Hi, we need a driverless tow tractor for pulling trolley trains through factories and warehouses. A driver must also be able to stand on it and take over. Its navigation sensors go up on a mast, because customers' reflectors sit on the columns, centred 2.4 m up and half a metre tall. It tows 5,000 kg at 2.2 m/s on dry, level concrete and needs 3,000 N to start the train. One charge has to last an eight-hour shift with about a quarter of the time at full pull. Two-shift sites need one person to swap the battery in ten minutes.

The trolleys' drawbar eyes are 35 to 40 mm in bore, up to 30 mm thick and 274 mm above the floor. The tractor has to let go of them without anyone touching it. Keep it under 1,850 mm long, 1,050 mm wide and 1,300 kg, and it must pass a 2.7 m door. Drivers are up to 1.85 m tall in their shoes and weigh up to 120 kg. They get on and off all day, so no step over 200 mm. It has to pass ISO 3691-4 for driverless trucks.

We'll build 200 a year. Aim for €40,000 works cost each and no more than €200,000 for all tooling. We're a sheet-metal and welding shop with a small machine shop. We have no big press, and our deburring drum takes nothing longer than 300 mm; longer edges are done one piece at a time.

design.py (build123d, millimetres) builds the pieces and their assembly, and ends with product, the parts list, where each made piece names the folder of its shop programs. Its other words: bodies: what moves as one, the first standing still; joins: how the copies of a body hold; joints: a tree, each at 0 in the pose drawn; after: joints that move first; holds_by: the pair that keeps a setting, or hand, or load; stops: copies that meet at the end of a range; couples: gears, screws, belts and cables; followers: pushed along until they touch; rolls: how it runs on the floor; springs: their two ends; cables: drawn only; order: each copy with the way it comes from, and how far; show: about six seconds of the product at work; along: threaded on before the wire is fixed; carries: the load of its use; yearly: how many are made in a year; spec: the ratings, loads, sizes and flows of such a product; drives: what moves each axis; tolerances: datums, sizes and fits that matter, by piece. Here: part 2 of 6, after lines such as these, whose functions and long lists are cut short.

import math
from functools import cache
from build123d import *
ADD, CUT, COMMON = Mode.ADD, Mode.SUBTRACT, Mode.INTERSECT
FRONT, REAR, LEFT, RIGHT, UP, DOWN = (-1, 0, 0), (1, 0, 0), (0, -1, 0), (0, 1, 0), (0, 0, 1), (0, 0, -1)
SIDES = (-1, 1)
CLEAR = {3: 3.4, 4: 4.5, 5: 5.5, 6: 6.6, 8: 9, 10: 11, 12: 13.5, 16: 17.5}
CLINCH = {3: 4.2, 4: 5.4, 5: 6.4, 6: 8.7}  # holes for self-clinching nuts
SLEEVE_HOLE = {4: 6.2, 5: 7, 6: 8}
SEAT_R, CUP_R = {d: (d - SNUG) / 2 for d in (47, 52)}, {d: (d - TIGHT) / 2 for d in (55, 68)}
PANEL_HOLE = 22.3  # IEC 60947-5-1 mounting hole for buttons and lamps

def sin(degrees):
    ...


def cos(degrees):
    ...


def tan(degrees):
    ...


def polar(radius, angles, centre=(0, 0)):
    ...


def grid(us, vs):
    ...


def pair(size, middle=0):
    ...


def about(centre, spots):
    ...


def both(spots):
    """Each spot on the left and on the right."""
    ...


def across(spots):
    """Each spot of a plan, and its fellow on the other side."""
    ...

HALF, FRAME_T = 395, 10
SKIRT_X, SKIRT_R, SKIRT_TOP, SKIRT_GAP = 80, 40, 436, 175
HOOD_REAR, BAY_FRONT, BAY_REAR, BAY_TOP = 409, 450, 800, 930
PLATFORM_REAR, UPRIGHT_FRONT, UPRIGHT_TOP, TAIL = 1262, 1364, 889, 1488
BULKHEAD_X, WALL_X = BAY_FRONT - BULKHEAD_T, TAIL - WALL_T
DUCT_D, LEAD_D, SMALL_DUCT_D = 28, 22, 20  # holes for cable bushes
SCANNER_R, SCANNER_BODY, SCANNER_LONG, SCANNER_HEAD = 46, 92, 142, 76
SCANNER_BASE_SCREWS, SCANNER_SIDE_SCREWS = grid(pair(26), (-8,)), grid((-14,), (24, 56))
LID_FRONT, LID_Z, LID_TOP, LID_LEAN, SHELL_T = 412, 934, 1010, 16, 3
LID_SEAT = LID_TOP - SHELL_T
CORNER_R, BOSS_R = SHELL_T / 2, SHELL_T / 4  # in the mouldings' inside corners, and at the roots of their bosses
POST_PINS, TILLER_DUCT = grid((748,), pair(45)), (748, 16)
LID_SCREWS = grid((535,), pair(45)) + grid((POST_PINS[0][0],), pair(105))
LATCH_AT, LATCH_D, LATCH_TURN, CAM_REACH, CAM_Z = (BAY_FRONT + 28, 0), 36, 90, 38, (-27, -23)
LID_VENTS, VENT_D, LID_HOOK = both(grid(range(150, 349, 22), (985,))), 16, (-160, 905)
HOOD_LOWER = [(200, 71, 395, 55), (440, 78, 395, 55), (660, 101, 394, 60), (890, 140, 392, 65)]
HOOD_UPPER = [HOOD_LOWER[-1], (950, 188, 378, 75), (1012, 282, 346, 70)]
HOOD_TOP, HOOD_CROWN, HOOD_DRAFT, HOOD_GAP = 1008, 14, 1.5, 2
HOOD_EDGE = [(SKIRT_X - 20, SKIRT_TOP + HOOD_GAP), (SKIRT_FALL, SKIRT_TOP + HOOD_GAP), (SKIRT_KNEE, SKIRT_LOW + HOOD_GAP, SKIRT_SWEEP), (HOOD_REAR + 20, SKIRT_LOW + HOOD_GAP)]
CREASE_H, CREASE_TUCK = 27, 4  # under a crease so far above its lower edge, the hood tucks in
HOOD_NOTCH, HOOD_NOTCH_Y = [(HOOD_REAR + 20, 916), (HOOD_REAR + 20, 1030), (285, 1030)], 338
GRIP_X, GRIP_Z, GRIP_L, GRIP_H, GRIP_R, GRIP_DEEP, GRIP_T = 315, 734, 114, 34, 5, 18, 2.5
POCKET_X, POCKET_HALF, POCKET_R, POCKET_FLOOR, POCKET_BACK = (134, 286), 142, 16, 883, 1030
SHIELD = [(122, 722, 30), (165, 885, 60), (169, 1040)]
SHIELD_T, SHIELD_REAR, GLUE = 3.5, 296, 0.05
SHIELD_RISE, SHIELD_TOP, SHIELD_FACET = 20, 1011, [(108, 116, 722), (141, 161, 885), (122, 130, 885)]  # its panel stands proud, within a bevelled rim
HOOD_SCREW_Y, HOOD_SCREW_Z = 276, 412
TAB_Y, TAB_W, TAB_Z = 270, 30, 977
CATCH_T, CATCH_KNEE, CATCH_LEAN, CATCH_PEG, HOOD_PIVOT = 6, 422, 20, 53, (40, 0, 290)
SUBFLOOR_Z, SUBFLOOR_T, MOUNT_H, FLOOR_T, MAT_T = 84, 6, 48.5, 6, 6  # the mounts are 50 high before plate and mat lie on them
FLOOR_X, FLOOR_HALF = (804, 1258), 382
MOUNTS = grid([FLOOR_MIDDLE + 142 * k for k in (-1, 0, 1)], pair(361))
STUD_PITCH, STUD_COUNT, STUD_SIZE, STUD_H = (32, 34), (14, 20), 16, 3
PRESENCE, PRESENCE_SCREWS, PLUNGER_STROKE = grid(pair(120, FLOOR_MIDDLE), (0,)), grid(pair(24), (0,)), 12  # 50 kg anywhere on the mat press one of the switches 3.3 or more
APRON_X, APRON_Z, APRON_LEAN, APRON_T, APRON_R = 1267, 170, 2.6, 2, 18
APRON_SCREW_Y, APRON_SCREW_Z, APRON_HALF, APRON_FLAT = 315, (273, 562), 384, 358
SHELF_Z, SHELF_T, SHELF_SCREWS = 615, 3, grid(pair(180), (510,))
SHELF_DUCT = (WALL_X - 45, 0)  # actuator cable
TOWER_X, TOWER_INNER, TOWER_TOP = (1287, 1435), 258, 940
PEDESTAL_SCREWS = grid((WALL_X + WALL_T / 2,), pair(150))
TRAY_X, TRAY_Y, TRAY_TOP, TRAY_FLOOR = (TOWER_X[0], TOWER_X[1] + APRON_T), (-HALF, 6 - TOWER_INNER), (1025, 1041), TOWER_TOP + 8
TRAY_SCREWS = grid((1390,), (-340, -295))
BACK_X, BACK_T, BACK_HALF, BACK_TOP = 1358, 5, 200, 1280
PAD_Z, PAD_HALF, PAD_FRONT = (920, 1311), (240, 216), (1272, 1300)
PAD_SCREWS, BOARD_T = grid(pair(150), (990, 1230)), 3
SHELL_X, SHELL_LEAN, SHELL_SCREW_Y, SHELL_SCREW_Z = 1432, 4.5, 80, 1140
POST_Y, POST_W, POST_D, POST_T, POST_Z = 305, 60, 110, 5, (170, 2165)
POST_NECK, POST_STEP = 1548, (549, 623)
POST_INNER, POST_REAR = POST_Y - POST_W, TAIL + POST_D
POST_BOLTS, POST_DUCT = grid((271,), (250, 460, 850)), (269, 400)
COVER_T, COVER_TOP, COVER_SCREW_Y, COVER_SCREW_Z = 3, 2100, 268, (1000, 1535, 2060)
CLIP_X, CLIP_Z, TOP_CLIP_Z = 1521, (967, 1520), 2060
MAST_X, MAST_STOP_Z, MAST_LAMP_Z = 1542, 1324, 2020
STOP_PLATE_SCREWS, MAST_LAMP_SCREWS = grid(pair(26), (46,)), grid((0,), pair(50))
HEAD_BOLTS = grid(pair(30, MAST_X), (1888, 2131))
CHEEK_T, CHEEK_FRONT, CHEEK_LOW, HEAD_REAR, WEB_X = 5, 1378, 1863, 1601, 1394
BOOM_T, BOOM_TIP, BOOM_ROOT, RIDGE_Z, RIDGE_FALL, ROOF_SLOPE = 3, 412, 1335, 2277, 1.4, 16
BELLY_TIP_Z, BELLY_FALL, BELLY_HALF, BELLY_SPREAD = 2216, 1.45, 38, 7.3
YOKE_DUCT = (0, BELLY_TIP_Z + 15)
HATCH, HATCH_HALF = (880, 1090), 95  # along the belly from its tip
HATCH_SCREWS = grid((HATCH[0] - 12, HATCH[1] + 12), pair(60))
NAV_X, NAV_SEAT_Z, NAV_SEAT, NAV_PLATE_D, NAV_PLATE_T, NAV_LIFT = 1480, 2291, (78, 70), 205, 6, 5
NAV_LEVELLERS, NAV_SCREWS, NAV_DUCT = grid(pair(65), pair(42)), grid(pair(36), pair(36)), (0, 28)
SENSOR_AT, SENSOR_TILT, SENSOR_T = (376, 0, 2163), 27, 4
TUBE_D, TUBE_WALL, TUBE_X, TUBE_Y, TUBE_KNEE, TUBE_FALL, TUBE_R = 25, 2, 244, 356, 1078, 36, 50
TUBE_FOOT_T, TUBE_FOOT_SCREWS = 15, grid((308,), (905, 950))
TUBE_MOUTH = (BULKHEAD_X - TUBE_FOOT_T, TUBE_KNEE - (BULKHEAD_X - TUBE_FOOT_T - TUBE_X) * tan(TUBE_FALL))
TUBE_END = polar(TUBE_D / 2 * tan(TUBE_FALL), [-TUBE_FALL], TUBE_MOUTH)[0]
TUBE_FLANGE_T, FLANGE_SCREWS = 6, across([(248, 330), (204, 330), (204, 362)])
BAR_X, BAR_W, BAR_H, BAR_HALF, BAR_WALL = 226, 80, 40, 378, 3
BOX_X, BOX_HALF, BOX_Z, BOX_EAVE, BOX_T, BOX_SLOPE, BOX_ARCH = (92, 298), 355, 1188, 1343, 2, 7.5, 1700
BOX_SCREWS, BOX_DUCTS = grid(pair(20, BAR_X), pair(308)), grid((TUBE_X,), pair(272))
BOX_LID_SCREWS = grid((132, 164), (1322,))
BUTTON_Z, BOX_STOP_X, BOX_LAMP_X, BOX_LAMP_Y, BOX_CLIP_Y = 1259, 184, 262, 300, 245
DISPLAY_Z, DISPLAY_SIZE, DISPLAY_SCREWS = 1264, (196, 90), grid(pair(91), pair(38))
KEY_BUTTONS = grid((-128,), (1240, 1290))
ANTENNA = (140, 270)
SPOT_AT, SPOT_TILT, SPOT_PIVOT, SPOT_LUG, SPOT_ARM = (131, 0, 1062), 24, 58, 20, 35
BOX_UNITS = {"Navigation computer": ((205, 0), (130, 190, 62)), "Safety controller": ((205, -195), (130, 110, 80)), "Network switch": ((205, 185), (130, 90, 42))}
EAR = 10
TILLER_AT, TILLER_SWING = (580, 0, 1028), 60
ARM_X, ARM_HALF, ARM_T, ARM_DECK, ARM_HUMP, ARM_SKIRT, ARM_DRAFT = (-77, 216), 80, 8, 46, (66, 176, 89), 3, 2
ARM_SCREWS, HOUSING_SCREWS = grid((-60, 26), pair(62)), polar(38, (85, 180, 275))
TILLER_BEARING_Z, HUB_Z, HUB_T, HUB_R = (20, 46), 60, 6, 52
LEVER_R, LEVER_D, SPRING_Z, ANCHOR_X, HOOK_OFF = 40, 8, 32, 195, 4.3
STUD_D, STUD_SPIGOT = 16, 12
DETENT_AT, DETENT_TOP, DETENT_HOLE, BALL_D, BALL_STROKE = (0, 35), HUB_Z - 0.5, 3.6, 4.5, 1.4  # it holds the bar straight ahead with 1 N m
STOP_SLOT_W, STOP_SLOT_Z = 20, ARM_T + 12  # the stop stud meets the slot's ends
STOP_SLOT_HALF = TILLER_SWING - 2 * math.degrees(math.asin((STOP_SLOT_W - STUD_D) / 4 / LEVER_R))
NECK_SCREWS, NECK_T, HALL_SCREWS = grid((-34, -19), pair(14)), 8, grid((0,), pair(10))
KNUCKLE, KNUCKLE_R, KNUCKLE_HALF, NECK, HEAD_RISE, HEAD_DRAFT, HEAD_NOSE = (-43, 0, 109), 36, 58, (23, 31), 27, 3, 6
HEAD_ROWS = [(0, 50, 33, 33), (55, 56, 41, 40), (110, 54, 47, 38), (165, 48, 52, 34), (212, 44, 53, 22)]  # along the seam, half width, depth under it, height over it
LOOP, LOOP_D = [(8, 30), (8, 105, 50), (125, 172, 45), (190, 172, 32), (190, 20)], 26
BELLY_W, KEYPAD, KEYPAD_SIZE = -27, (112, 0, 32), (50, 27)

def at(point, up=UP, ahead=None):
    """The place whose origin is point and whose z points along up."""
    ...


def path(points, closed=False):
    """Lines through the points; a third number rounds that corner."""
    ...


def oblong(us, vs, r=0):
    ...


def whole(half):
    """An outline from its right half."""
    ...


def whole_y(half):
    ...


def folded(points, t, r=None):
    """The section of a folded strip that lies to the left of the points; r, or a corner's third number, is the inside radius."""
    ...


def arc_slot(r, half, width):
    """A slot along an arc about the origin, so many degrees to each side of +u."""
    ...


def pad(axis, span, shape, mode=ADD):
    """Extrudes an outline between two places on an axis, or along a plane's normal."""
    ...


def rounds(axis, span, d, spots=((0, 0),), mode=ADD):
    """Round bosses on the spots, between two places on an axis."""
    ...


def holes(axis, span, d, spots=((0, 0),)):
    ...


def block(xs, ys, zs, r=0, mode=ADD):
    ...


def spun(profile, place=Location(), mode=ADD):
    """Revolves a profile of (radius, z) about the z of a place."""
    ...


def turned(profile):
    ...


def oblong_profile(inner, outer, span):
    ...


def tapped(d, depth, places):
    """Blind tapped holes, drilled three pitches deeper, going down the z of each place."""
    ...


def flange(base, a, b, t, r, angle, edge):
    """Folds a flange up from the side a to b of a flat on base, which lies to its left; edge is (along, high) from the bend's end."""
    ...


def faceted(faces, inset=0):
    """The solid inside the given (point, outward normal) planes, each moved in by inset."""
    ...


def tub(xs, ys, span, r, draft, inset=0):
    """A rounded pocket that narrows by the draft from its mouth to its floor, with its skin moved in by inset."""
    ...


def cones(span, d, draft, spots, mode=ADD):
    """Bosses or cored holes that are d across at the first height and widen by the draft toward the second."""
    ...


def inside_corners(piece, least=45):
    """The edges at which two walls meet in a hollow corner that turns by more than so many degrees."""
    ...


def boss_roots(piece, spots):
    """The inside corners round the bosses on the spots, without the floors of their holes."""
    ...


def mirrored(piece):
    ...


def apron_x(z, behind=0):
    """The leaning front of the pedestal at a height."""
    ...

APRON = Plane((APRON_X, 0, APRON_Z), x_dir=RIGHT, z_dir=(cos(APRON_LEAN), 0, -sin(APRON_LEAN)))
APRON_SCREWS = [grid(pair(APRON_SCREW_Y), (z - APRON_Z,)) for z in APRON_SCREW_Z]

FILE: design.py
@cache
def lid_body(inset):
    with BuildPart() as part:
        add(faceted([((0, 0, LID_TOP), UP), ((0, 0, LID_Z - 20 - 2 * inset), DOWN), ((BAY_REAR, 0, LID_Z), (cos(3), 0, sin(3))), ((LID_FRONT - 30 - 2 * inset, 0, 0), FRONT),
                     *[((0, s * HALF, LID_Z), (0, s * cos(LID_LEAN), sin(LID_LEAN))) for s in SIDES]], inset))
        fillet([e for e in part.edges() if e.center().X > BAY_REAR - 20 and abs(e.center().Y) > 100], 24 - inset)
        fillet([e for e in part.faces().sort_by(Axis.Z)[-1].edges() if e.center().X > LID_FRONT], 14 - inset)
    return part.part


def make_lid():
    with BuildPart() as part:
        add(lid_body(0))
        add(lid_body(SHELL_T), mode=CUT)
        block((LID_FRONT, TAIL), pair(2 * HALF), (LID_Z, 2 * LID_Z), mode=COMMON)
        holes("z", (LID_SEAT, LID_TOP), SLEEVE_HOLE[6], LID_SCREWS)
        holes("z", (LID_SEAT, LID_TOP), 24, POST_PINS)
        holes("z", (LID_SEAT, LID_TOP), SMALL_DUCT_D + 2, [TILLER_DUCT])
        holes("z", (LID_SEAT, LID_TOP), LATCH_D + 2, [LATCH_AT])
        holes("x", (BAY_REAR - 10, BAY_REAR), VENT_D, LID_VENTS)
    return part.part


def make_floor_plate():
    with BuildPart() as part:
        pad("z", (0, FLOOR_T), oblong(FLOOR_X, pair(FLOOR_HALF), 8))
        holes("z", (0, FLOOR_T), CLEAR[6], MOUNTS)
        holes("z", (0, FLOOR_T), 8, PRESENCE)
    return part.part


def make_mat():
    with BuildPart() as part:
        pad("z", (0, MAT_T), oblong(FLOOR_X, pair(FLOOR_HALF), 8))
        stud = Solid.make_loft([Wire.make_rect(size, size, Plane.XY.offset(z).rotated((0, 0, 45))) for size, z in ((STUD_SIZE, MAT_T), (STUD_SIZE - STUD_H, MAT_T + STUD_H))], ruled=True)
        holes("z", (0, MAT_T), SLEEVE_HOLE[6], MOUNTS)
        studs = [stud.moved(Pos(sum(FLOOR_X) / 2, 0) * place) for place in GridLocations(*STUD_PITCH, *STUD_COUNT).local_locations]
        add(part.part.fuse(*studs), mode=Mode.REPLACE)
    return part.part


# ======== hood ========
def hood_section(z, x, half, r, back):
    front, rear = half - (HOOD_REAR - x - HOOD_CROWN) * tan(HOOD_DRAFT), half + (back - HOOD_REAR) * tan(HOOD_DRAFT)
    with BuildSketch(Plane.XY.offset(z)) as sketch:
        with BuildLine():
            Polyline((x + HOOD_CROWN, -front), (back, -rear), (back, rear), (x + HOOD_CROWN, front))
            ThreePointArc((x + HOOD_CROWN, front), (x, 0), (x + HOOD_CROWN, -front))
        make_face()
        fillet(sketch.vertices().sort_by(Axis.X)[:2], r)
    return sketch.sketch.face()


def hood_tuck(inset, back):
    """The solid whose slanted band, which follows the lower edge, cuts the crease into the hood."""
    edge = [path([*HOOD_EDGE[:-1], (back + 40, HOOD_EDGE[-1][1])]) @ (k / 1000) for k in range(1001)]
    edge_z = lambda x: min(edge, key=lambda p: abs(p.X - x)).Y
    plan = hood_section(*HOOD_LOWER[1], back + 10).outer_wire()
    rim = Wire([e for e in plan.edges() if e.center().X < back])
    stations = [(rim @ s, rim % s) for s in (k / 72 for k in range(73))]
    way = math.copysign(1, stations[36][1].Y)

    def course(high, z=None):
        out = (high - CREASE_H) * CREASE_TUCK / CREASE_H - inset
        spots = [Vector(p.X - way * t.Y * out, p.Y + way * t.X * out, z or edge_z(p.X) + high) for p, t in stations]
        return Wire([Edge.make_spline(spots, parameters=range(len(spots))), Edge.make_line(spots[-1], spots[0])])

    return Solid.make_loft([course(-12, HOOD_LOWER[0][0] - 20), course(-12), course(80), course(80, HOOD_TOP + 40)], ruled=True)


@cache
def hood_body(inset):
    """The hood as one solid, with its skin moved in by inset."""
    def moved_in(rows):
        slope = lambda i, a, b: (rows[b][i] - rows[a][i]) / (rows[b][0] - rows[a][0])
        level = lambda i, k: inset * math.hypot(1, 2 * slope(i, k - 1, k) - slope(i, k - 2, k) if k == len(rows) - 1 else slope(i, max(k - 1, 0), k + 1))
        return [(z, x + level(1, k), half - level(2, k), r - inset) for k, (z, x, half, r) in enumerate(rows)]

    lower, upper, (z, x, half, r), back = moved_in(HOOD_LOWER), moved_in(HOOD_UPPER), HOOD_LOWER[-1], HOOD_REAR + 40 + inset
    lower[-1] = upper[0] = (z - 0.3 * inset, x + 0.95 * inset, half - inset, r - inset)
    with BuildPart() as part:
        loft([hood_section(*row, back) for row in lower])
        loft([hood_section(*row, back) for row in upper])
        split(bisect_by=HOOD_ROOF.offset(-inset), keep=Keep.BOTTOM)
        top = part.faces().filter_by(GeomType.PLANE).sort_by(Axis.Z)[-1]
        fillet([e for e in top.edges() if e.center().X < back - 5], 25 - inset)
        fillet([e for e in part.edges() if abs(e.center().Z - upper[0][0]) < 0.1 and e.center().X < back - 5], 30 - inset)
        add(hood_tuck(inset, back), mode=COMMON)
    return part.part


HOOD_ROOF = Plane((HOOD_REAR, 0, HOOD_TOP), x_dir=(cos(HOOD_DRAFT), 0, sin(HOOD_DRAFT)), z_dir=(-sin(HOOD_DRAFT), 0, cos(HOOD_DRAFT)))
GRIP = oblong(pair(GRIP_L / 2, GRIP_X), pair(GRIP_H / 2, GRIP_Z), GRIP_R)
POCKET = oblong(pair((POCKET_X[1] - POCKET_X[0]) / 2 + 1, sum(POCKET_X) / 2), pair(POCKET_HALF + 1), POCKET_R + 1)


def make_hood():
    with BuildPart() as part:
        add(hood_body(0))
        add(hood_body(SHELL_T), mode=CUT)
        pad("y", pair(2 * HALF), [*HOOD_EDGE, (HOOD_EDGE[-1][0], 2 * HOOD_TOP), (HOOD_EDGE[0][0], 2 * HOOD_TOP)], COMMON)
        split(bisect_by=Plane.YZ.offset(HOOD_REAR), keep=Keep.BOTTOM)
        for s in SIDES:
            pad("y", (s * HOOD_NOTCH_Y, s * 2 * HALF), HOOD_NOTCH, CUT)
        pad("y", pair(2 * HALF), GRIP, CUT)
        pad("z", (POCKET_FLOOR, POCKET_BACK), POCKET, CUT)
    return part.part


def hood_pocket(inset):
    return tub(POCKET_X, pair(POCKET_HALF), (POCKET_BACK + 10, POCKET_FLOOR), POCKET_R, HOOD_DRAFT, inset)


def shield_body(inset):
    """The hood with the insert's skin and raised panel on it, as one solid."""
    foot, knee, crest = (Vector(*p) for p in SHIELD_FACET)
    rims = [(foot, (crest - foot).cross(knee - foot)), (knee, Vector(-0.2, 1, 0.25))]
    faces = [((p.X, s * p.Y, p.Z), (n.X, s * n.Y, n.Z)) for p, n in rims for s in SIDES]
    faces += [(foot, Vector(RIGHT).cross(foot - crest)), ((0, 0, SHIELD_TOP), UP), ((SHIELD_REAR - 4, 0, HOOD_TOP), (cos(20), 0, sin(20)))]
    with BuildPart() as part:
        add(hood_body(inset - SHIELD_RISE))
        add(faceted(faces, inset), mode=COMMON)
        add(hood_body(min(inset - SHIELD_T, -GLUE)))
    return part.part


def make_hood_insert():
    with BuildPart() as clip:
        foot, x = HOOD_TOP - 1, POCKET_X[1] - 1
        pad("x", (x - 10, x), whole([(120, foot), (116, POCKET_BACK, 5), (75, POCKET_BACK, 5), (68, POCKET_BACK - 12, 5), (18, POCKET_BACK - 12, 5), (12, POCKET_BACK - 20, 5)]))
        split(bisect_by=Plane((x, 0, foot), z_dir=(cos(1), 0, sin(1))), keep=Keep.BOTTOM)
    with BuildPart() as part:
        pad("x", (0, SHIELD_REAR), whole(SHIELD))
        add(shield_body(SHIELD_T), mode=CUT)
        add(hood_pocket(0))
        add(shield_body(0), mode=COMMON)
        add(clip.part)
        add(hood_pocket(SHIELD_T), mode=CUT)
        lip = [e for e in part.edges(Select.NEW) if e.center().Z < SHIELD_TOP - 0.1]
        fillet(inside_corners(part.part), SHIELD_T / 2)
        fillet(lip, 1.5 * SHIELD_T)  # one wall more than the corner under it
    return part.part


def grip_recess(inset):
    return tub(pair(GRIP_L / 2), pair(GRIP_H / 2), (0, GRIP_DEEP), GRIP_R + 1, 5, inset)


def make_grip_cup():
    """Bonded into the hood's side from within; z points into the hood."""
    with BuildPart() as part:
        block(pair(GRIP_L / 2 + 10), pair(GRIP_H / 2 + 10), (0, GRIP_T), 8)
        add(grip_recess(-GRIP_T))
        add(grip_recess(0), mode=CUT)
        fillet(inside_corners(part.part), GRIP_T / 2)
    return part.part


CATCH = Plane((SKIRT_X + FRAME_T, 0, CATCH_KNEE), x_dir=RIGHT, z_dir=(cos(CATCH_LEAN), 0, -sin(CATCH_LEAN)))


def make_hood_catch():
    with BuildPart() as part:
        x = SKIRT_X + FRAME_T
        pad("y", pair(20), folded([polar(CATCH_PEG + 17, [90 - CATCH_LEAN], (x, CATCH_KNEE))[0], (x, CATCH_KNEE), (x, CATCH_KNEE - 45)], CATCH_T))
        holes(CATCH, (0, CATCH_T), 13, [(0, CATCH_PEG)])
        holes("x", (x, x + CATCH_T), 6, [(0, HOOD_SCREW_Z)])
    return part.part


def make_left_hood_lug():
    """Its peg sits in the catch. Lugs and tabs are bonded with the hood in place."""
    with BuildPart() as part:
        x = SKIRT_X + FRAME_T
        block((x - 8, x + 28), pair(20, -HOOD_SCREW_Y), (SKIRT_TOP + 22, SKIRT_TOP + 85))
        add(hood_body(SHELL_T + GLUE), mode=COMMON)
        split(bisect_by=CATCH, keep=Keep.BOTTOM)
        spun([(0, -1), (6.2, -1), (6.2, 3), (4, 12), (0, 12)], CATCH.location * Pos(-HOOD_SCREW_Y, CATCH_PEG))
    return part.part


def make_right_hood_lug():
    return mirrored(make_left_hood_lug())


def make_hood_tab():
    with BuildPart() as part:
        roof = lambda x: (x, HOOD_TOP - SHELL_T - GLUE - (HOOD_REAR - x) * tan(HOOD_DRAFT))
        pad("y", pair(TAB_W / 2), [roof(HOOD_REAR - 70), roof(HOOD_REAR), (BULKHEAD_X, TAB_Z + 10), (BULKHEAD_X, TAB_Z - 11), (HOOD_REAR, TAB_Z - 11), (HOOD_REAR - 70, TAB_Z + 20)])
        holes("x", (BULKHEAD_X - 14, BULKHEAD_X), 7, [(0, TAB_Z)])
    return part.part


# ======== pedestal and backrest ========
def make_apron():
    with BuildPart() as part:
        lean = Plane(APRON.origin, x_dir=APRON.z_dir, z_dir=APRON.y_dir)
        deep = UPRIGHT_FRONT - APRON_X + 30
        pad(lean, (-20, SHELF_Z), folded([(deep, APRON_HALF), (0, APRON_HALF), (0, -APRON_HALF), (deep, -APRON_HALF)], APRON_T, APRON_R))
        block((0, UPRIGHT_FRONT + 8), pair(HALF), (APRON_Z, SHELF_Z - 1), mode=COMMON)
        holes(APRON, (0, APRON_T), CLEAR[6], APRON_SCREWS[0] + APRON_SCREWS[1])
    return part.part


def make_shelf():
    with BuildPart() as part:
        low = APRON_SCREW_Z[1] - 20
        pad("y", pair(APRON_FLAT), folded([(WALL_X, SHELF_SCREWS[0][1] - 20), (WALL_X, SHELF_Z), (apron_x(SHELF_Z, APRON_T), SHELF_Z), (apron_x(low, APRON_T), low)], SHELF_T))
        holes(APRON, (0, 10), CLINCH[6], APRON_SCREWS[1])
        holes("x", (WALL_X - SHELF_T, WALL_X), CLEAR[8], SHELF_SCREWS)
        holes("z", (SHELF_Z - SHELF_T, SHELF_Z), LEAD_D, [SHELF_DUCT])
    return part.part


def make_tower():
    with BuildPart() as part:
        pad("z", pair((TOWER_TOP - SHELF_Z) / 2), folded([(TOWER_X[1], APRON_HALF), (TOWER_X[0], APRON_HALF, APRON_R), (TOWER_X[0], TOWER_INNER, 8), (BACK_X + BACK_T, TOWER_INNER)], APRON_T))
    return part.part


def make_back_plate():
    with BuildPart() as part:
        pad("x", (0, BACK_T), whole([(TOWER_INNER, SHELF_Z), (TOWER_INNER, TOWER_TOP - 2), (BACK_HALF + 15, TOWER_TOP - 2, 10), (BACK_HALF - 10, BACK_TOP, 30)]))
        holes("x", (0, BACK_T), CLEAR[5], PAD_SCREWS)
    return part.part


def make_pedestal_back():
    with BuildPart() as part:
        x = TOWER_X[1] + APRON_T
        pad("y", pair(APRON_HALF), folded([(TAIL, UPRIGHT_TOP + APRON_T), (x, UPRIGHT_TOP + APRON_T), (x, TOWER_TOP), (BACK_X + BACK_T, TOWER_TOP)], APRON_T))
        for s in SIDES:
            block((BACK_X, TAIL), (s * (APRON_HALF - 2 * APRON_T), s * HALF), (TOWER_TOP - 8, TOWER_TOP), mode=CUT)
        holes("z", (UPRIGHT_TOP, UPRIGHT_TOP + APRON_T), CLEAR[6], PEDESTAL_SCREWS)
        holes("z", (TOWER_TOP - APRON_T, TOWER_TOP), CLINCH[4], across(TRAY_SCREWS))
    return part.part


def tray_pocket(inset):
    return tub((TRAY_X[0] + 23, TRAY_X[1] - 23), (TRAY_Y[0] + 34, TRAY_Y[1] - 19), (TRAY_TOP[1] + 5, TRAY_FLOOR), 15, 3, inset)


def tray_body(inset):
    """The tray with its pocket as one solid, with its skin moved in by inset."""
    with BuildPart() as part:
        x, y, rise = TRAY_X, TRAY_Y, math.degrees(math.atan2(TRAY_TOP[1] - TRAY_TOP[0], 125))
        add(faceted([((0, 0, TOWER_TOP - 2 * inset), DOWN), ((x[0] + 10, 0, TRAY_TOP[0]), (-sin(rise), 0, cos(rise))), ((x[0], 0, TOWER_TOP), (-cos(6), 0, sin(6))), ((x[1], 0, TOWER_TOP), (cos(5), 0, sin(5))),
                     ((0, y[0], TOWER_TOP), (0, -cos(11), sin(11))), ((0, y[1], TOWER_TOP), (0, cos(3), sin(3)))], inset))
        fillet([e for e in part.edges() if TOWER_TOP + 20 < e.center().Z < TRAY_TOP[0] - 20], 16 - inset)
        fillet(part.faces().sort_by(Axis.Z)[-1].edges(), 7 - inset)
        add(tray_pocket(-inset), mode=CUT)
        rim = next(f for f in part.faces() if f.inner_wires() and f.center().Z > TRAY_FLOOR)
        fillet(rim.inner_wires()[0].edges(), CORNER_R + SHELL_T - inset)
    return part.part


def make_left_tray():
    with BuildPart() as part:
        add(tray_body(0))
        add(tray_body(SHELL_T), mode=CUT)
        cones((TOWER_TOP, TRAY_FLOOR - 1), 11, 3, TRAY_SCREWS)
        fillet(boss_roots(part.part, TRAY_SCREWS), BOSS_R)
        holes("z", (TOWER_TOP, TRAY_FLOOR), SLEEVE_HOLE[4], TRAY_SCREWS)
    return part.part


def make_right_tray():
    return mirrored(make_left_tray())


def backrest_sides(draft):
    """The two flanks of the backrest, which narrow upward and, by draft, away from the seam."""
    taper = (PAD_HALF[0] - PAD_HALF[1]) / (PAD_Z[1] - PAD_Z[0])
    return [((BACK_X, s * PAD_HALF[0], PAD_Z[0]), (tan(draft), s, taper)) for s in SIDES]


def nut_pockets():
    return [Solid.make_cone(10, 7, BOARD_T + 7, Plane((BACK_X, y, z), z_dir=FRONT)) for y, z in PAD_SCREWS]


def make_back_pad():
    with BuildPart() as part:
        lean = (PAD_FRONT[1] - PAD_FRONT[0]) / (PAD_Z[1] - PAD_Z[0])
        add(faceted([((BACK_X, 0, 0), REAR), ((PAD_FRONT[0], 0, PAD_Z[0]), (-1, 0, lean)), ((BACK_X, 0, PAD_Z[1]), (-tan(4), 0, 1)), ((BACK_X, 0, PAD_Z[0]), (-tan(3), 0, -1)), *backrest_sides(-4)]))
        fillet([e for e in part.edges() if abs(e.tangent_at().X) > 0.9], 34)
        fillet(part.faces().sort_by(Axis.X)[0].edges(), 22)
        pad("x", (BACK_X - BOARD_T, BACK_X), PAD_BOARD, CUT)
        add(nut_pockets(), mode=CUT)
    return part.part


PAD_BOARD = oblong(pair(185), (PAD_Z[0] + 35, PAD_Z[1] - 45), 20)


def make_pad_board():
    with BuildPart() as part:
        pad("x", (-BOARD_T, 0), PAD_BOARD)
        holes("x", (-BOARD_T, 0), CLINCH[5], PAD_SCREWS)
    return part.part


SHELL_BACK = Plane((SHELL_X, 0, TOWER_TOP), x_dir=RIGHT, z_dir=(cos(SHELL_LEAN), 0, sin(SHELL_LEAN)))
SHELL_SCREWS = grid(pair(SHELL_SCREW_Y), (SHELL_SCREW_Z - TOWER_TOP,))


@cache
def shell_body(inset):
    with BuildPart() as part:
        add(faceted([((BACK_X - 10 - 2 * inset, 0, 0), FRONT), (SHELL_BACK.origin, SHELL_BACK.z_dir), ((BACK_X, 0, PAD_Z[1]), (tan(18), 0, 1)), ((0, 0, TOWER_TOP - 20 - 2 * inset), DOWN), *backrest_sides(6)], inset))
        fillet([e for e in part.edges() if abs(e.tangent_at().X) > 0.8 and e.center().Z > PAD_Z[1] - 100], 34 - inset)
        fillet([e for e in part.faces().sort_by(Axis.X)[-1].edges() if e.center().Z > TOWER_TOP], 22 - inset)
    return part.part


def make_back_shell():
    with BuildPart() as part:
        add(shell_body(0))
        add(shell_body(SHELL_T), mode=CUT)
        block((BACK_X + 0.5, TAIL), pair(HALF), (TOWER_TOP + 1, 2 * TOWER_TOP), mode=COMMON)
        holes(SHELL_BACK, (-SHELL_T - 1, 1), SLEEVE_HOLE[5], SHELL_SCREWS)
    return part.part


def make_shell_bracket():
    with BuildPart() as part:
        x, z = BACK_X + BACK_T + BOARD_T, SHELL_SCREW_Z - 28
        back = lambda h: (SHELL_X - SHELL_T / cos(SHELL_LEAN) - (h - TOWER_TOP) * tan(SHELL_LEAN), h)
        pad("y", pair(SHELL_SCREW_Y + 20), folded([(x, z - 30), (x, z), back(z), back(z + 45)], BOARD_T))
        holes(SHELL_BACK, (-10, 0), CLINCH[5], SHELL_SCREWS)
    return part.part


# ======== mast and boom ========
def make_left_post():
    with BuildPart() as part:
        web, front = (-POST_Y, POST_T - POST_Y), (TAIL, TAIL + POST_T)
        pad("z", POST_Z, folded([(TAIL, -POST_INNER), (TAIL, -POST_Y), (POST_REAR, -POST_Y), (POST_REAR, -POST_INNER)], POST_T))
        pad("y", (-POST_Y, 0), [(POST_NECK, 0), (POST_NECK, POST_STEP[0]), (POST_REAR - 13, POST_STEP[1] - 14), (POST_REAR - 13, POST_STEP[1]), (POST_REAR, POST_STEP[1]), (POST_REAR, 0)], CUT)
        holes("x", front, CLEAR[12], [(-y, z) for y, z in POST_BOLTS])
        holes("x", front, DUCT_D, [(-POST_DUCT[0], POST_DUCT[1])])
        holes("x", front, CLEAR[5], grid((-COVER_SCREW_Y,), COVER_SCREW_Z))
        holes("y", web, CLEAR[10], HEAD_BOLTS)
        holes("y", web, 36, [(MAST_X, MAST_STOP_Z)])
        holes("y", web, 5, [(MAST_X + u, MAST_STOP_Z + v) for u, v in STOP_PLATE_SCREWS])
        pad("y", web, oblong(pair(10, MAST_X), pair(58, MAST_LAMP_Z), 9), CUT)
    return part.part


def make_right_post():
    return mirrored(make_left_post())


def make_left_post_cover():
    with BuildPart() as part:
        x, rear, web = TAIL + POST_T, POST_REAR - POST_T - 1, (-POST_INNER - COVER_T, -POST_INNER)
        pad("z", (UPRIGHT_TOP, COVER_TOP), folded([(rear, -POST_INNER), (x, -POST_INNER), (x, -POST_INNER - 38)], COVER_T))
        pad("y", web, [(x + 9, UPRIGHT_TOP), (x + 9, POST_Z[0]), (POST_NECK, POST_Z[0]), (POST_NECK, POST_STEP[0]), (rear, POST_STEP[1]), (rear, UPRIGHT_TOP)])
        holes("x", (x, x + COVER_T), CLINCH[5], grid((-COVER_SCREW_Y,), COVER_SCREW_Z))
        holes("y", web, CLEAR[5], grid((CLIP_X,), (*CLIP_Z, TOP_CLIP_Z)))
    return part.part


def make_right_post_cover():
    return mirrored(make_left_post_cover())


def make_stop_plate():
    with BuildPart() as part:
        pad("z", (0, 2), oblong(pair(35), (-61, 55), 3))
        holes("z", (0, 2), PANEL_HOLE)
        holes("z", (0, 2), CLEAR[5], STOP_PLATE_SCREWS)
    return part.part


RIDGE = Plane((HEAD_REAR, 0, RIDGE_Z), x_dir=RIGHT, z_dir=(cos(RIDGE_FALL), 0, sin(RIDGE_FALL)))
SLOPES = {s: Plane(RIDGE.origin, x_dir=RIDGE.z_dir, z_dir=RIDGE.y_dir * cos(ROOF_SLOPE) + RIDGE.x_dir * (s * sin(ROOF_SLOPE))) for s in SIDES}
ROOF_DUCT = (NAV_X + NAV_DUCT[0] - HEAD_REAR, NAV_DUCT[1] / cos(ROOF_SLOPE))
ROOF_HOLDS = grid(pair(40, NAV_X - HEAD_REAR), (30,))  # under the navigation seat: each slope is screwed down by them while its edges are broken
BELLY = Plane((BOOM_TIP, 0, BELLY_TIP_Z), x_dir=(cos(BELLY_FALL), 0, -sin(BELLY_FALL)), z_dir=(sin(BELLY_FALL), 0, cos(BELLY_FALL)))


def roof_z(x, y, under=True):
    return RIDGE_Z - (HEAD_REAR - x) * tan(RIDGE_FALL) - (abs(y) * tan(ROOF_SLOPE) + under * BOOM_T / cos(ROOF_SLOPE)) / cos(RIDGE_FALL)


def belly_y(x):
    return BELLY_HALF + (x - BOOM_TIP) * tan(BELLY_SPREAD)


def belly_z(x):
    return BELLY_TIP_Z - (x - BOOM_TIP) * tan(BELLY_FALL)


def make_boom_roof():
    with BuildPart() as part:
        eave, length = POST_Y + CHEEK_T + 1, (HEAD_REAR - BOOM_TIP - 0.5) / cos(RIDGE_FALL)
        pad(RIDGE, (-length, 0), folded([(eave, -eave * tan(ROOF_SLOPE)), (0, 0), (-eave, -eave * tan(ROOF_SLOPE))], BOOM_T, 6))
        for s in SIDES:
            waste = [(BOOM_TIP - 10, belly_y(BOOM_TIP - 10) + 3), (BOOM_ROOT, belly_y(BOOM_ROOT) + 3, 40), (CHEEK_FRONT + 2, eave + 5), (BOOM_TIP - 10, eave + 5)]
            pad(SLOPES[s], pair(10), [(p[0] - HEAD_REAR, s * p[1] / cos(ROOF_SLOPE), *p[2:]) for p in waste], CUT)
            holes(SLOPES[s], pair(10), CLEAR[6], [(u, s * v) for u, v in ROOF_HOLDS])
        holes(SLOPES[1], pair(10), LEAD_D, [ROOF_DUCT])
    return part.part


def make_boom_belly():
    with BuildPart() as part:
        length, bend = POST_REAR - BOOM_TIP - 1, 2 * BOOM_T
        tip, root = (0.7, belly_y(BOOM_TIP + 0.7) - bend), (length, belly_y(BOOM_TIP + length) - bend)
        pad(BELLY, (0, BOOM_T), whole_y([tip, root]))
        run = math.dist(tip, root)
        high = [(roof_z(x, belly_y(x)) - belly_z(x)) * cos(BELLY_FALL) - bend - 0.15 for x in (BOOM_TIP, BOOM_TIP + length)]
        top = lambda s, less=0: (s, high[0] + (high[1] - high[0]) * s / run - less)
        edge = [top(0), top(run - 72), top(run - 72, 20), top(run - 20, 20), top(run - 20), top(run)]  # with a notch that passes the M12 plugs of the mast cables
        flange(BELLY, (tip[0], -tip[1]), (root[0], -root[1]), BOOM_T, BOOM_T, 90, edge)
        flange(BELLY, root, tip, BOOM_T, BOOM_T, 90, [(run - s, h) for s, h in reversed(edge)])
        pad(BELLY, (0, BOOM_T), oblong(HATCH, pair(HATCH_HALF), 15), CUT)
        holes(BELLY, (0, BOOM_T), CLINCH[5], HATCH_SCREWS)
    return part.part


def make_boom_hatch():
    with BuildPart() as part:
        pad("z", (-2, 0), oblong((HATCH[0] - 24, HATCH[1] + 24), pair(HATCH_HALF + 20), 8))
        holes("z", (-2, 0), CLEAR[5], HATCH_SCREWS)
    return part.part


def make_head_cheek():
    with BuildPart() as part:
        span, y = pair(CHEEK_T / 2), POST_Y + CHEEK_T
        pad("y", span, [(CHEEK_FRONT, roof_z(CHEEK_FRONT, y)), (TAIL - 2, CHEEK_LOW, 6), (HEAD_REAR, CHEEK_LOW, 4), (HEAD_REAR, roof_z(HEAD_REAR, y))])
        holes("y", span, CLEAR[10], HEAD_BOLTS)
        holes("y", span, 14, [(MAST_X, MAST_LAMP_Z)])
        holes("y", span, 4, [(MAST_X + u, MAST_LAMP_Z + v) for u, v in MAST_LAMP_SCREWS])
    return part.part


def make_head_web():
    with BuildPart() as part:
        y, x = belly_y(WEB_X + BOOM_T / 2) + 0.1, WEB_X - BOOM_T / 2
        pad("x", pair(BOOM_T / 2), [(y, belly_z(WEB_X)), (POST_Y, 2145), (POST_Y, roof_z(x, POST_Y)), (y, roof_z(x, y))])
    return part.part


def make_head_back():
    with BuildPart() as part:
        pad("x", (0, BOOM_T), whole([(110, belly_z(POST_REAR) - 2, 60), (POST_INNER, 2120), (POST_Y, 2120), (POST_Y, roof_z(POST_REAR, POST_Y)), (0, roof_z(POST_REAR, 0), 8)]))
    return part.part


SENSOR = at(SENSOR_AT, (-cos(SENSOR_TILT), 0, sin(SENSOR_TILT)), RIGHT)
SENSOR_SCREWS = [(p.X, p.Z) for p in ((SENSOR * Pos(0, v, u)).position for v, u in SCANNER_SIDE_SCREWS)]


def make_sensor_yoke():
    with BuildPart() as part:
        y, z = SCANNER_R + SENSOR_T, (BELLY_TIP_Z - 10, BELLY_TIP_Z + 34)
        pad("z", (z[0] - 50, z[1] + 50), folded([(BOOM_TIP - 110, -y), (BOOM_TIP, -y), (BOOM_TIP, y), (BOOM_TIP - 110, y)], SENSOR_T))
        pad("y", pair(y), [(BOOM_TIP, z[0]), (BOOM_TIP, z[1]), (BOOM_TIP - 18, z[1]), (BOOM_TIP - 66, z[1] + 27, 6), (BOOM_TIP - 98, z[0] - 4, 10), (BOOM_TIP - 42, z[0] - 34, 10), (BOOM_TIP - 18, z[0])], COMMON)
        holes("y", pair(y), CLEAR[5], SENSOR_SCREWS)
        holes("x", (BOOM_TIP - SENSOR_T, BOOM_TIP), SMALL_DUCT_D, [YOKE_DUCT])
    return part.part


def make_sensor_guard():
    """Round the boom scanner, in its coordinates."""
    with BuildPart() as part:
        back, top, half = -SCANNER_R - 12, SCANNER_LONG + 2 + SENSOR_T, SCANNER_R - 2
        pad("x", pair(half), folded([(half + 8, top), (back, top), (back, -SENSOR_T), (half + 8, -SENSOR_T)], SENSOR_T))
        pad("z", (-SENSOR_T, top), [(-half, back), (half, back), (half, half + 8, half - 1), (-half, half + 8, half - 1)], COMMON)
        pad("y", (back, back + SENSOR_T), oblong(pair(half - 12), (16, top - 24), 6), CUT)
        holes("z", (-SENSOR_T, 0), CLEAR[5], SCANNER_BASE_SCREWS)
    return part.part


def make_nav_seat():
    with BuildPart() as part:
        t, (long, half) = SENSOR_T, NAV_SEAT
        pad("x", pair(long), folded([(half, -60), (half, 0), (-half, 0), (-half, -60)], t))
        pad("y", pair(half), [*[(x, roof_z(NAV_X + x, half - t, False) - NAV_SEAT_Z) for x in pair(long)], (long, 0), (-long, 0)], COMMON)
        holes("z", (-t, 0), CLINCH[6], NAV_LEVELLERS)
        holes("z", (-t, 0), LEAD_D, [NAV_DUCT])
    return part.part


def make_nav_plate():
    with BuildPart() as part:
        rounds("z", (0, NAV_PLATE_T), NAV_PLATE_D)
        holes("z", (0, NAV_PLATE_T), CLEAR[6], NAV_LEVELLERS + NAV_SCREWS)
        holes("z", (0, NAV_PLATE_T), 22, [NAV_DUCT])
    return part.part

# ======== control housing ========
TUBE_PATH = [(TUBE_X, BOX_Z - BAR_H), (TUBE_X, TUBE_KNEE, TUBE_R), TUBE_END]


def make_support_tube():
    with BuildPart() as part:
        with BuildSketch(Plane.XY.offset(TUBE_PATH[0][1])), Locations((TUBE_X, 0)):
            Circle(TUBE_D / 2)
            Circle(TUBE_D / 2 - TUBE_WALL, mode=CUT)
        sweep(path=Plane.XZ * path(TUBE_PATH))
    return part.part


def make_tube_foot():
    """The tube's square end sits in the slot and is welded round."""
    with BuildPart() as part:
        span, (y, low), high = pair(TUBE_FOOT_T / 2), TUBE_FOOT_SCREWS[0], TUBE_FOOT_SCREWS[1][1]
        pad("x", span, oblong((y - 16, TUBE_Y + 22), (low - 16, high + 30), 6))
        r, z = TUBE_D / 2 + 0.1, TUBE_MOUTH[1]
        top, bottom = pair(-r / cos(TUBE_FALL), z)
        pad("x", span, [(TUBE_Y - r, bottom, r - 1.6), (TUBE_Y + r, bottom, r - 1.6), (TUBE_Y + r, top, r - 0.1), (TUBE_Y - r, top, r - 0.1)], CUT)
        pad("x", span, oblong(pair(8, TUBE_Y), (z - 24, z), 7), CUT)  # the cables' way on
        holes("x", span, 10, TUBE_FOOT_SCREWS)
    return part.part


def make_tube_flange():
    with BuildPart() as part:
        span, screws = pair(TUBE_FLANGE_T / 2), [p for p in FLANGE_SCREWS if p[1] > 0]
        pad("z", span, oblong((BAR_X - BAR_W / 2 + 4, BAR_X + BAR_W / 2), (screws[0][1] - 12, BAR_HALF), 6))
        holes("z", span, TUBE_D + 0.2, [(TUBE_X, TUBE_Y)])
        holes("z", span, CLEAR[6], screws)
    return part.part


def make_cross_bar():
    with BuildPart() as part:
        pad("y", pair(BAR_HALF), oblong(pair(BAR_W / 2), (-BAR_H, 0), 2 * BAR_WALL))
        pad("y", pair(BAR_HALF), oblong(pair(BAR_W / 2 - BAR_WALL), (BAR_WALL - BAR_H, -BAR_WALL), BAR_WALL), CUT)
        holes("z", (-BAR_WALL, 0), CLINCH[6], [(x - BAR_X, y) for x, y in BOX_SCREWS])
        holes("z", (-BAR_H, BAR_WALL - BAR_H), CLINCH[6], about((-BAR_X, 0), FLANGE_SCREWS))
        holes("z", (-BAR_WALL, 0), DUCT_D, [(x - BAR_X, y) for x, y in BOX_DUCTS])
        holes("z", (-BAR_H, BAR_WALL - BAR_H), SMALL_DUCT_D, [*grid((TUBE_X - BAR_X,), pair(TUBE_Y)), (0, 0)])
    return part.part


def ears(centre, size):
    """The two screws that hold a cased unit down."""
    return grid(pair(size[0] / 2 + EAR, centre[0]), centre[1:])


BOX_PEAK, BOX_LIP = BOX_EAVE + BOX_HALF * tan(BOX_SLOPE), 24
BOX_GABLE = whole([(BOX_HALF, BOX_Z), (BOX_HALF, BOX_EAVE), (0, BOX_PEAK, BOX_ARCH)])


def make_box_tray():
    with BuildPart() as part:
        half, front = BOX_HALF - BOX_T, (BOX_X[0], BOX_X[0] + BOX_T)
        pad("y", pair(half), folded([(BOX_X[0], BOX_PEAK), (BOX_X[0], BOX_Z), (BOX_X[1], BOX_Z), (BOX_X[1], BOX_Z + BOX_LIP)], BOX_T))
        pad("x", BOX_X, BOX_GABLE, COMMON)
        pad("x", front, oblong(pair(DISPLAY_SIZE[0] / 2 - 14), pair(DISPLAY_SIZE[1] / 2 - 12, DISPLAY_Z), 3), CUT)
        holes("x", front, CLINCH[3], [(y, DISPLAY_Z + z) for y, z in DISPLAY_SCREWS])
        holes("x", front, PANEL_HOLE, KEY_BUTTONS + both([(BOX_LAMP_Y, BUTTON_Z)]))
        holes("x", front, CLEAR[5], both([(BOX_CLIP_Y, BUTTON_Z)]))
        floor = (BOX_Z, BOX_Z + BOX_T)
        holes("z", floor, CLEAR[6], BOX_SCREWS)
        holes("z", floor, DUCT_D, BOX_DUCTS)
        holes("z", floor, CLINCH[4], [p for unit in BOX_UNITS.values() for p in ears(*unit)])
    return part.part


def make_box_back():
    with BuildPart() as part:
        pad("x", (-BOX_T, 0), BOX_GABLE)
        block((-BOX_T, 0), pair(BOX_HALF - BOX_T), (BOX_Z + BOX_LIP, BOX_PEAK), mode=COMMON)
    return part.part


def make_box_end():
    with BuildPart() as part:
        span = pair(BOX_T / 2)
        pad("y", span, [(BOX_X[0], BOX_Z, 2 * BOX_T), (BOX_X[1], BOX_Z, 2 * BOX_T), (BOX_X[1], BOX_EAVE), (BOX_X[0], BOX_EAVE)])
        holes("y", span, PANEL_HOLE, grid((BOX_STOP_X, BOX_LAMP_X), (BUTTON_Z,)))
        holes("y", span, CLEAR[4], BOX_LID_SCREWS)
    return part.part


ANTENNA_SEAT = at((ANTENNA[0], ANTENNA[1], BOX_PEAK - ANTENNA[1] * tan(BOX_SLOPE)), (0, sin(BOX_SLOPE), cos(BOX_SLOPE)))


def make_box_top():
    with BuildPart() as part:
        half = BOX_HALF - BOX_T
        eave, low = BOX_PEAK - half * tan(BOX_SLOPE), BOX_LID_SCREWS[0][1] - 10
        pad("x", (BOX_X[0] + BOX_T + 0.5, BOX_X[1] - BOX_T - 0.5), folded([(half, low), (half, eave), (0, BOX_PEAK, BOX_ARCH - BOX_T), (-half, eave), (-half, low)], BOX_T))
        holes("y", pair(half), CLINCH[4], BOX_LID_SCREWS)
        holes(Plane(ANTENNA_SEAT), (-BOX_T, 0), PANEL_HOLE)
    return part.part


SPOT = at(SPOT_AT, (-cos(SPOT_TILT), 0, -sin(SPOT_TILT)), LEFT)
SPOT_EYE = (SPOT * Pos(0, SPOT_PIVOT, -10)).position


def make_spot_bracket():
    with BuildPart() as part:
        arm, y = Plane(SPOT_EYE, x_dir=RIGHT, z_dir=(cos(SPOT_ARM), 0, sin(SPOT_ARM))), SPOT_LUG + BOOM_T
        low, bend, top = 10, 9, 15.5
        bar = lambda high: (BAR_X - BAR_W / 2 - SPOT_EYE.X + high * sin(SPOT_ARM)) / cos(SPOT_ARM)
        side = [(-10, -low, 9), (bar(-low), -low), (bar(bend), bend), (bar(bend), top), (22, top), (22, bend), (-10, bend, 8)]
        pad(arm, (-10, bar(top)), folded([(y, -low), (y, top), (-y, top), (-y, -low)], BOOM_T))
        pad(Plane(SPOT_EYE, x_dir=arm.z_dir, z_dir=LEFT), pair(y), side, COMMON)
        holes("y", pair(y), CLEAR[6], [(SPOT_EYE.X, SPOT_EYE.Z)])
    return part.part


# ======== handlebar ========
ARM_PINS = [(x - TILLER_AT[0], y) for x, y in POST_PINS]
POST_H, POST_SPIGOT = TILLER_AT[2] - LID_SEAT, 16
TILLER_POST = [(0, 0), (11, 0, 0.5), (11, POST_H), (POST_SPIGOT / 2, POST_H), (POST_SPIGOT / 2, POST_H + ARM_T - 2, 0.5), (0, POST_H + ARM_T - 2)]
TILLER_HOUSING = [(SEAT_R[47], ARM_T, 0.5), (HUB_R, ARM_T, 0.5), (HUB_R, STOP_SLOT_Z - 1, 0.5), (46, STOP_SLOT_Z - 1), (46, TILLER_BEARING_Z[1] + 12, 0.5), (SEAT_R[47], TILLER_BEARING_Z[1] + 12, 0.5),
                  (SEAT_R[47], TILLER_BEARING_Z[1]), (21, TILLER_BEARING_Z[1]), (21, TILLER_BEARING_Z[0] + 12), (SEAT_R[47], TILLER_BEARING_Z[0] + 12)]
JOURNAL_R = 24.99 / 2  # h7: the load turns with the handlebar, so the outer rings are the tight ones, and the hub slides into the inner rings
TILLER_HUB = [(0, 15), (JOURNAL_R, 15, 0.8), (JOURNAL_R, TILLER_BEARING_Z[1] + 12), (15, TILLER_BEARING_Z[1] + 12), (15, HUB_Z), (HUB_R, HUB_Z, 0.5), (HUB_R, HUB_Z + HUB_T, 1.5), (0, HUB_Z + HUB_T)]
SPACER_L = TILLER_BEARING_Z[1] - TILLER_BEARING_Z[0] - 12  # between the inner rings; its collar keeps it in line until the hub is in
TILLER_SPACER = [(12.6, 0, 0.3), (15, 0), (15, 1), (20.7, 1, 0.3), (20.7, SPACER_L - 1, 0.3), (15, SPACER_L - 1), (15, SPACER_L), (12.6, SPACER_L, 0.3)]
HUB_GROOVE = (23.9, TILLER_BEARING_Z[0] - 1.3, TILLER_BEARING_Z[0])  # DIN 471 groove for a 25 shaft
HEAD = Plane(KNUCKLE, x_dir=(cos(HEAD_RISE), 0, sin(HEAD_RISE)), z_dir=(-sin(HEAD_RISE), 0, cos(HEAD_RISE)))
STOP_STUD = [(0, SPRING_Z - 4), (LEVER_D / 2, SPRING_Z - 4, 0.5), (LEVER_D / 2, SPRING_Z + 8), (STUD_D / 2, SPRING_Z + 8, 0.5), (STUD_D / 2, HUB_Z), (STUD_SPIGOT / 2 - 0.02, HUB_Z),
             (STUD_SPIGOT / 2 - 0.02, HUB_Z + HUB_T - 0.5, 0.5), (0, HUB_Z + HUB_T - 0.5)]
STUD_NECK = (5.6, *pair(1, SPRING_Z))  # for the spring's hook
MAGNET_SEAT, CARRIER_SEAT, LOOP_HOLE, HEAD_HOLE, HEAD_BUSH_D, HEAD_BUSH_Z = (6.1, 3), (16, 8), (72, 48), (48, 22), 12, -35
MAGNET_CARRIER = [(0, 0), (CARRIER_SEAT[0] / 2 - 0.03, 0, 0.3), (CARRIER_SEAT[0] / 2 - 0.03, CARRIER_SEAT[1], 0.5), (0, CARRIER_SEAT[1])]
HALL_LEAD, LEAD_GROOVE = at((0, 0, ARM_T + 4), (cos(30), sin(30), 0)), (6, 6.5)  # wide, deep


def make_tiller_post():
    with BuildPart() as part:
        spun(TILLER_POST)
        holes("z", (0, POST_H + ARM_T), 10)
    return part.part


def make_tiller_plate():
    with BuildPart() as part:
        span = (0, ARM_T)
        pad("z", span, oblong((ARM_X[0] + 5, ARM_X[1] - 5), pair(ARM_HALF - 5), 16))
        holes("z", span, POST_SPIGOT + 0.3, ARM_PINS)
        holes("z", span, SMALL_DUCT_D, [(TILLER_DUCT[0] - TILLER_AT[0], TILLER_DUCT[1])])
        holes("z", span, CLEAR[5], HOUSING_SCREWS)
        holes("z", span, CLEAR[4], ARM_SCREWS)
        holes("z", span, CLEAR[3], HALL_SCREWS)
        holes("z", span, LEVER_D, [(ANCHOR_X, 0)])
    return part.part


def make_tiller_housing():
    with BuildPart() as part:
        spun(TILLER_HOUSING)
        pad("z", (STOP_SLOT_Z, HUB_Z), arc_slot(LEVER_R, STOP_SLOT_HALF, STOP_SLOT_W), CUT)
        tapped(5, 10, [at((x, y, ARM_T), DOWN) for x, y in HOUSING_SCREWS])
        tapped(8, 17, [Pos(*DETENT_AT, TILLER_BEARING_Z[1] + 12)])
        pad(Plane.XY.rotated((0, 0, 30)), (ARM_T, ARM_T + LEAD_GROOVE[1]), oblong((0, HUB_R + 1), pair(LEAD_GROOVE[0] / 2)), CUT)
    return part.part


def make_tiller_hub():
    with BuildPart() as part:
        spun(TILLER_HUB)
        spun(oblong_profile(HUB_GROOVE[0] / 2, 13, HUB_GROOVE[1:]), mode=CUT)
        holes("z", (15, 15 + CARRIER_SEAT[1]), CARRIER_SEAT[0])
        holes("z", (HUB_Z, HUB_Z + HUB_T), STUD_SPIGOT, [(LEVER_R, 0)])
        holes("z", (HUB_Z, HUB_Z + HUB_T), DETENT_HOLE, [DETENT_AT])
        holes("z", (HUB_Z, HUB_Z + HUB_T), 6, NECK_SCREWS)
    return part.part


def make_tiller_spacer():
    return turned(TILLER_SPACER)


def make_stop_stud():
    with BuildPart() as part:
        spun(STOP_STUD)
        spun(oblong_profile(STUD_NECK[0] / 2, LEVER_D, STUD_NECK[1:]), mode=CUT)
        tapped(8, 18, [Pos(0, 0, STOP_STUD[-1][1])])
    return part.part


def make_magnet_carrier():
    """It keeps the magnet 5 from the steel hub. The sensor's zero is taught with the bar in its detent."""
    with BuildPart() as part:
        spun(MAGNET_CARRIER)
        holes("z", (0, MAGNET_SEAT[1]), MAGNET_SEAT[0])
    return part.part


@cache
def arm_body(inset):
    with BuildPart() as part:
        (start, peak, top), low, lean = ARM_HUMP, -ARM_SKIRT - inset, lambda z: inset + (z + ARM_SKIRT) * tan(ARM_DRAFT)
        pad("y", pair(ARM_HALF), [(ARM_X[0] + lean(low), low), (ARM_X[1] - lean(low), low), (ARM_X[1] - lean(top - 30 - inset / 2), top - 30 - inset / 2, 20), (peak + 22 - inset / 2, top + 5 - inset, 22 - inset),
                                  (start, ARM_DECK + 12 - inset, 60), (start - 50, ARM_DECK - inset, 60), (ARM_X[0] + lean(ARM_DECK - inset), ARM_DECK - inset, 10 - inset)])
        pad("x", ARM_X, whole([(ARM_HALF - lean(z), z) for z in (low, 2 * top)]), COMMON)
        fillet([e for e in part.edges() if abs(e.center().Y) > ARM_HALF / 2 and e.center().Z > 0], 9 - inset)
    return part.part


def arm_collar(inset):
    return turned([(0, ARM_DECK - 5 - inset), (HUB_R + 6 - inset, ARM_DECK - 5 - inset), (HUB_R + 2 - inset, HUB_Z - 1.5 - inset), (0, HUB_Z - 1.5 - inset)])


def make_tiller_cover():
    with BuildPart() as bosses:
        cones((ARM_T, ARM_HUMP[2]), 8, 0.6, ARM_SCREWS)
        cones((ARM_DECK + 4, ARM_T), 2.8, 0.55, ARM_SCREWS, CUT)
        add(arm_body(SHELL_T / 2), mode=COMMON)
    with BuildPart() as part:
        add([arm_body(0), arm_collar(0)])
        add([arm_body(SHELL_T), arm_collar(SHELL_T)], mode=CUT)
        fillet(inside_corners(part.part), CORNER_R)
        holes("z", (HUB_Z - 5, HUB_Z), 2 * LEVER_R + STUD_D + 2)
        add(bosses.part)
        fillet(boss_roots(part.part, ARM_SCREWS), BOSS_R)
        holes("z", (ARM_DECK - 5, 2 * ARM_DECK), 12, [LOOP_HOLE])
    return part.part


NECK_FLOOR = Plane(HEAD.location.inverse() * Pos(0, 0, HUB_Z + HUB_T))
HEAD_ENDS = {s: Plane((HEAD_ROWS[-1][0] - 4, 0, 0), x_dir=RIGHT, z_dir=(cos(HEAD_NOSE), 0, s * sin(HEAD_NOSE))) for s in SIDES}


@cache
def head_body(s, inset, loops=True):
    """The upper (s = 1) or lower half of the head with its knuckle and loops, as one solid on the seam z = 0."""
    def section(u, half, high):
        side = lambda z: (half - inset - z * tan(HEAD_DRAFT), s * z)
        return Plane.YZ.offset(u) * path(whole([side(-20), (*side(high - inset), 17 - inset)]), closed=True)

    with BuildPart() as part:
        add(Solid.make_loft([section(u, half, over if s > 0 else under) for u, half, under, over in HEAD_ROWS]))
        split(bisect_by=HEAD_ENDS[s].offset(-inset), keep=Keep.BOTTOM)
        fillet([e for e in part.faces().sort_by(Axis.X)[-1].edges() if s * e.center().Z > -15], 6 - inset)
        r, half = KNUCKLE_R - inset, KNUCKLE_HALF - inset
        spun([(0, -half - 3), (r, -half, 4), (r, half, 4), (0, half + 3)], at((0, 0, 0), RIGHT, (0, 0, -s)))
        ways = [path([(p[0], side * p[1], *p[2:]) for p in LOOP]) for side in SIDES if loops]
        for way in ways:
            add(Solid.sweep(Face(Wire.make_circle(LOOP_D / 2 - inset, Plane(way @ 0, x_dir=(0, 0, -s), z_dir=way % 0))), way))
        if s < 0:
            add(tub(pair(NECK[0]), pair(NECK[1]), (-10, -80), 12, 2, inset).split(NECK_FLOOR.offset(inset * NECK_T / SHELL_T)))
        split(bisect_by=Plane.XY, keep=Keep.TOP if s > 0 else Keep.BOTTOM)
        if loops:
            fillet([e for e in inside_corners(part.part) if min(way.distance_to(e @ 0.5) for way in ways) < LOOP_D / 2 + 0.1], CORNER_R + inset)  # the loops' roots
    return part.part


def keypad_recess(inset):
    return tub(pair(KEYPAD_SIZE[0] + 2, KEYPAD[0]), pair(KEYPAD_SIZE[1] + 2), (KEYPAD[2] + 15, KEYPAD[2]), 4.5, 3, inset)
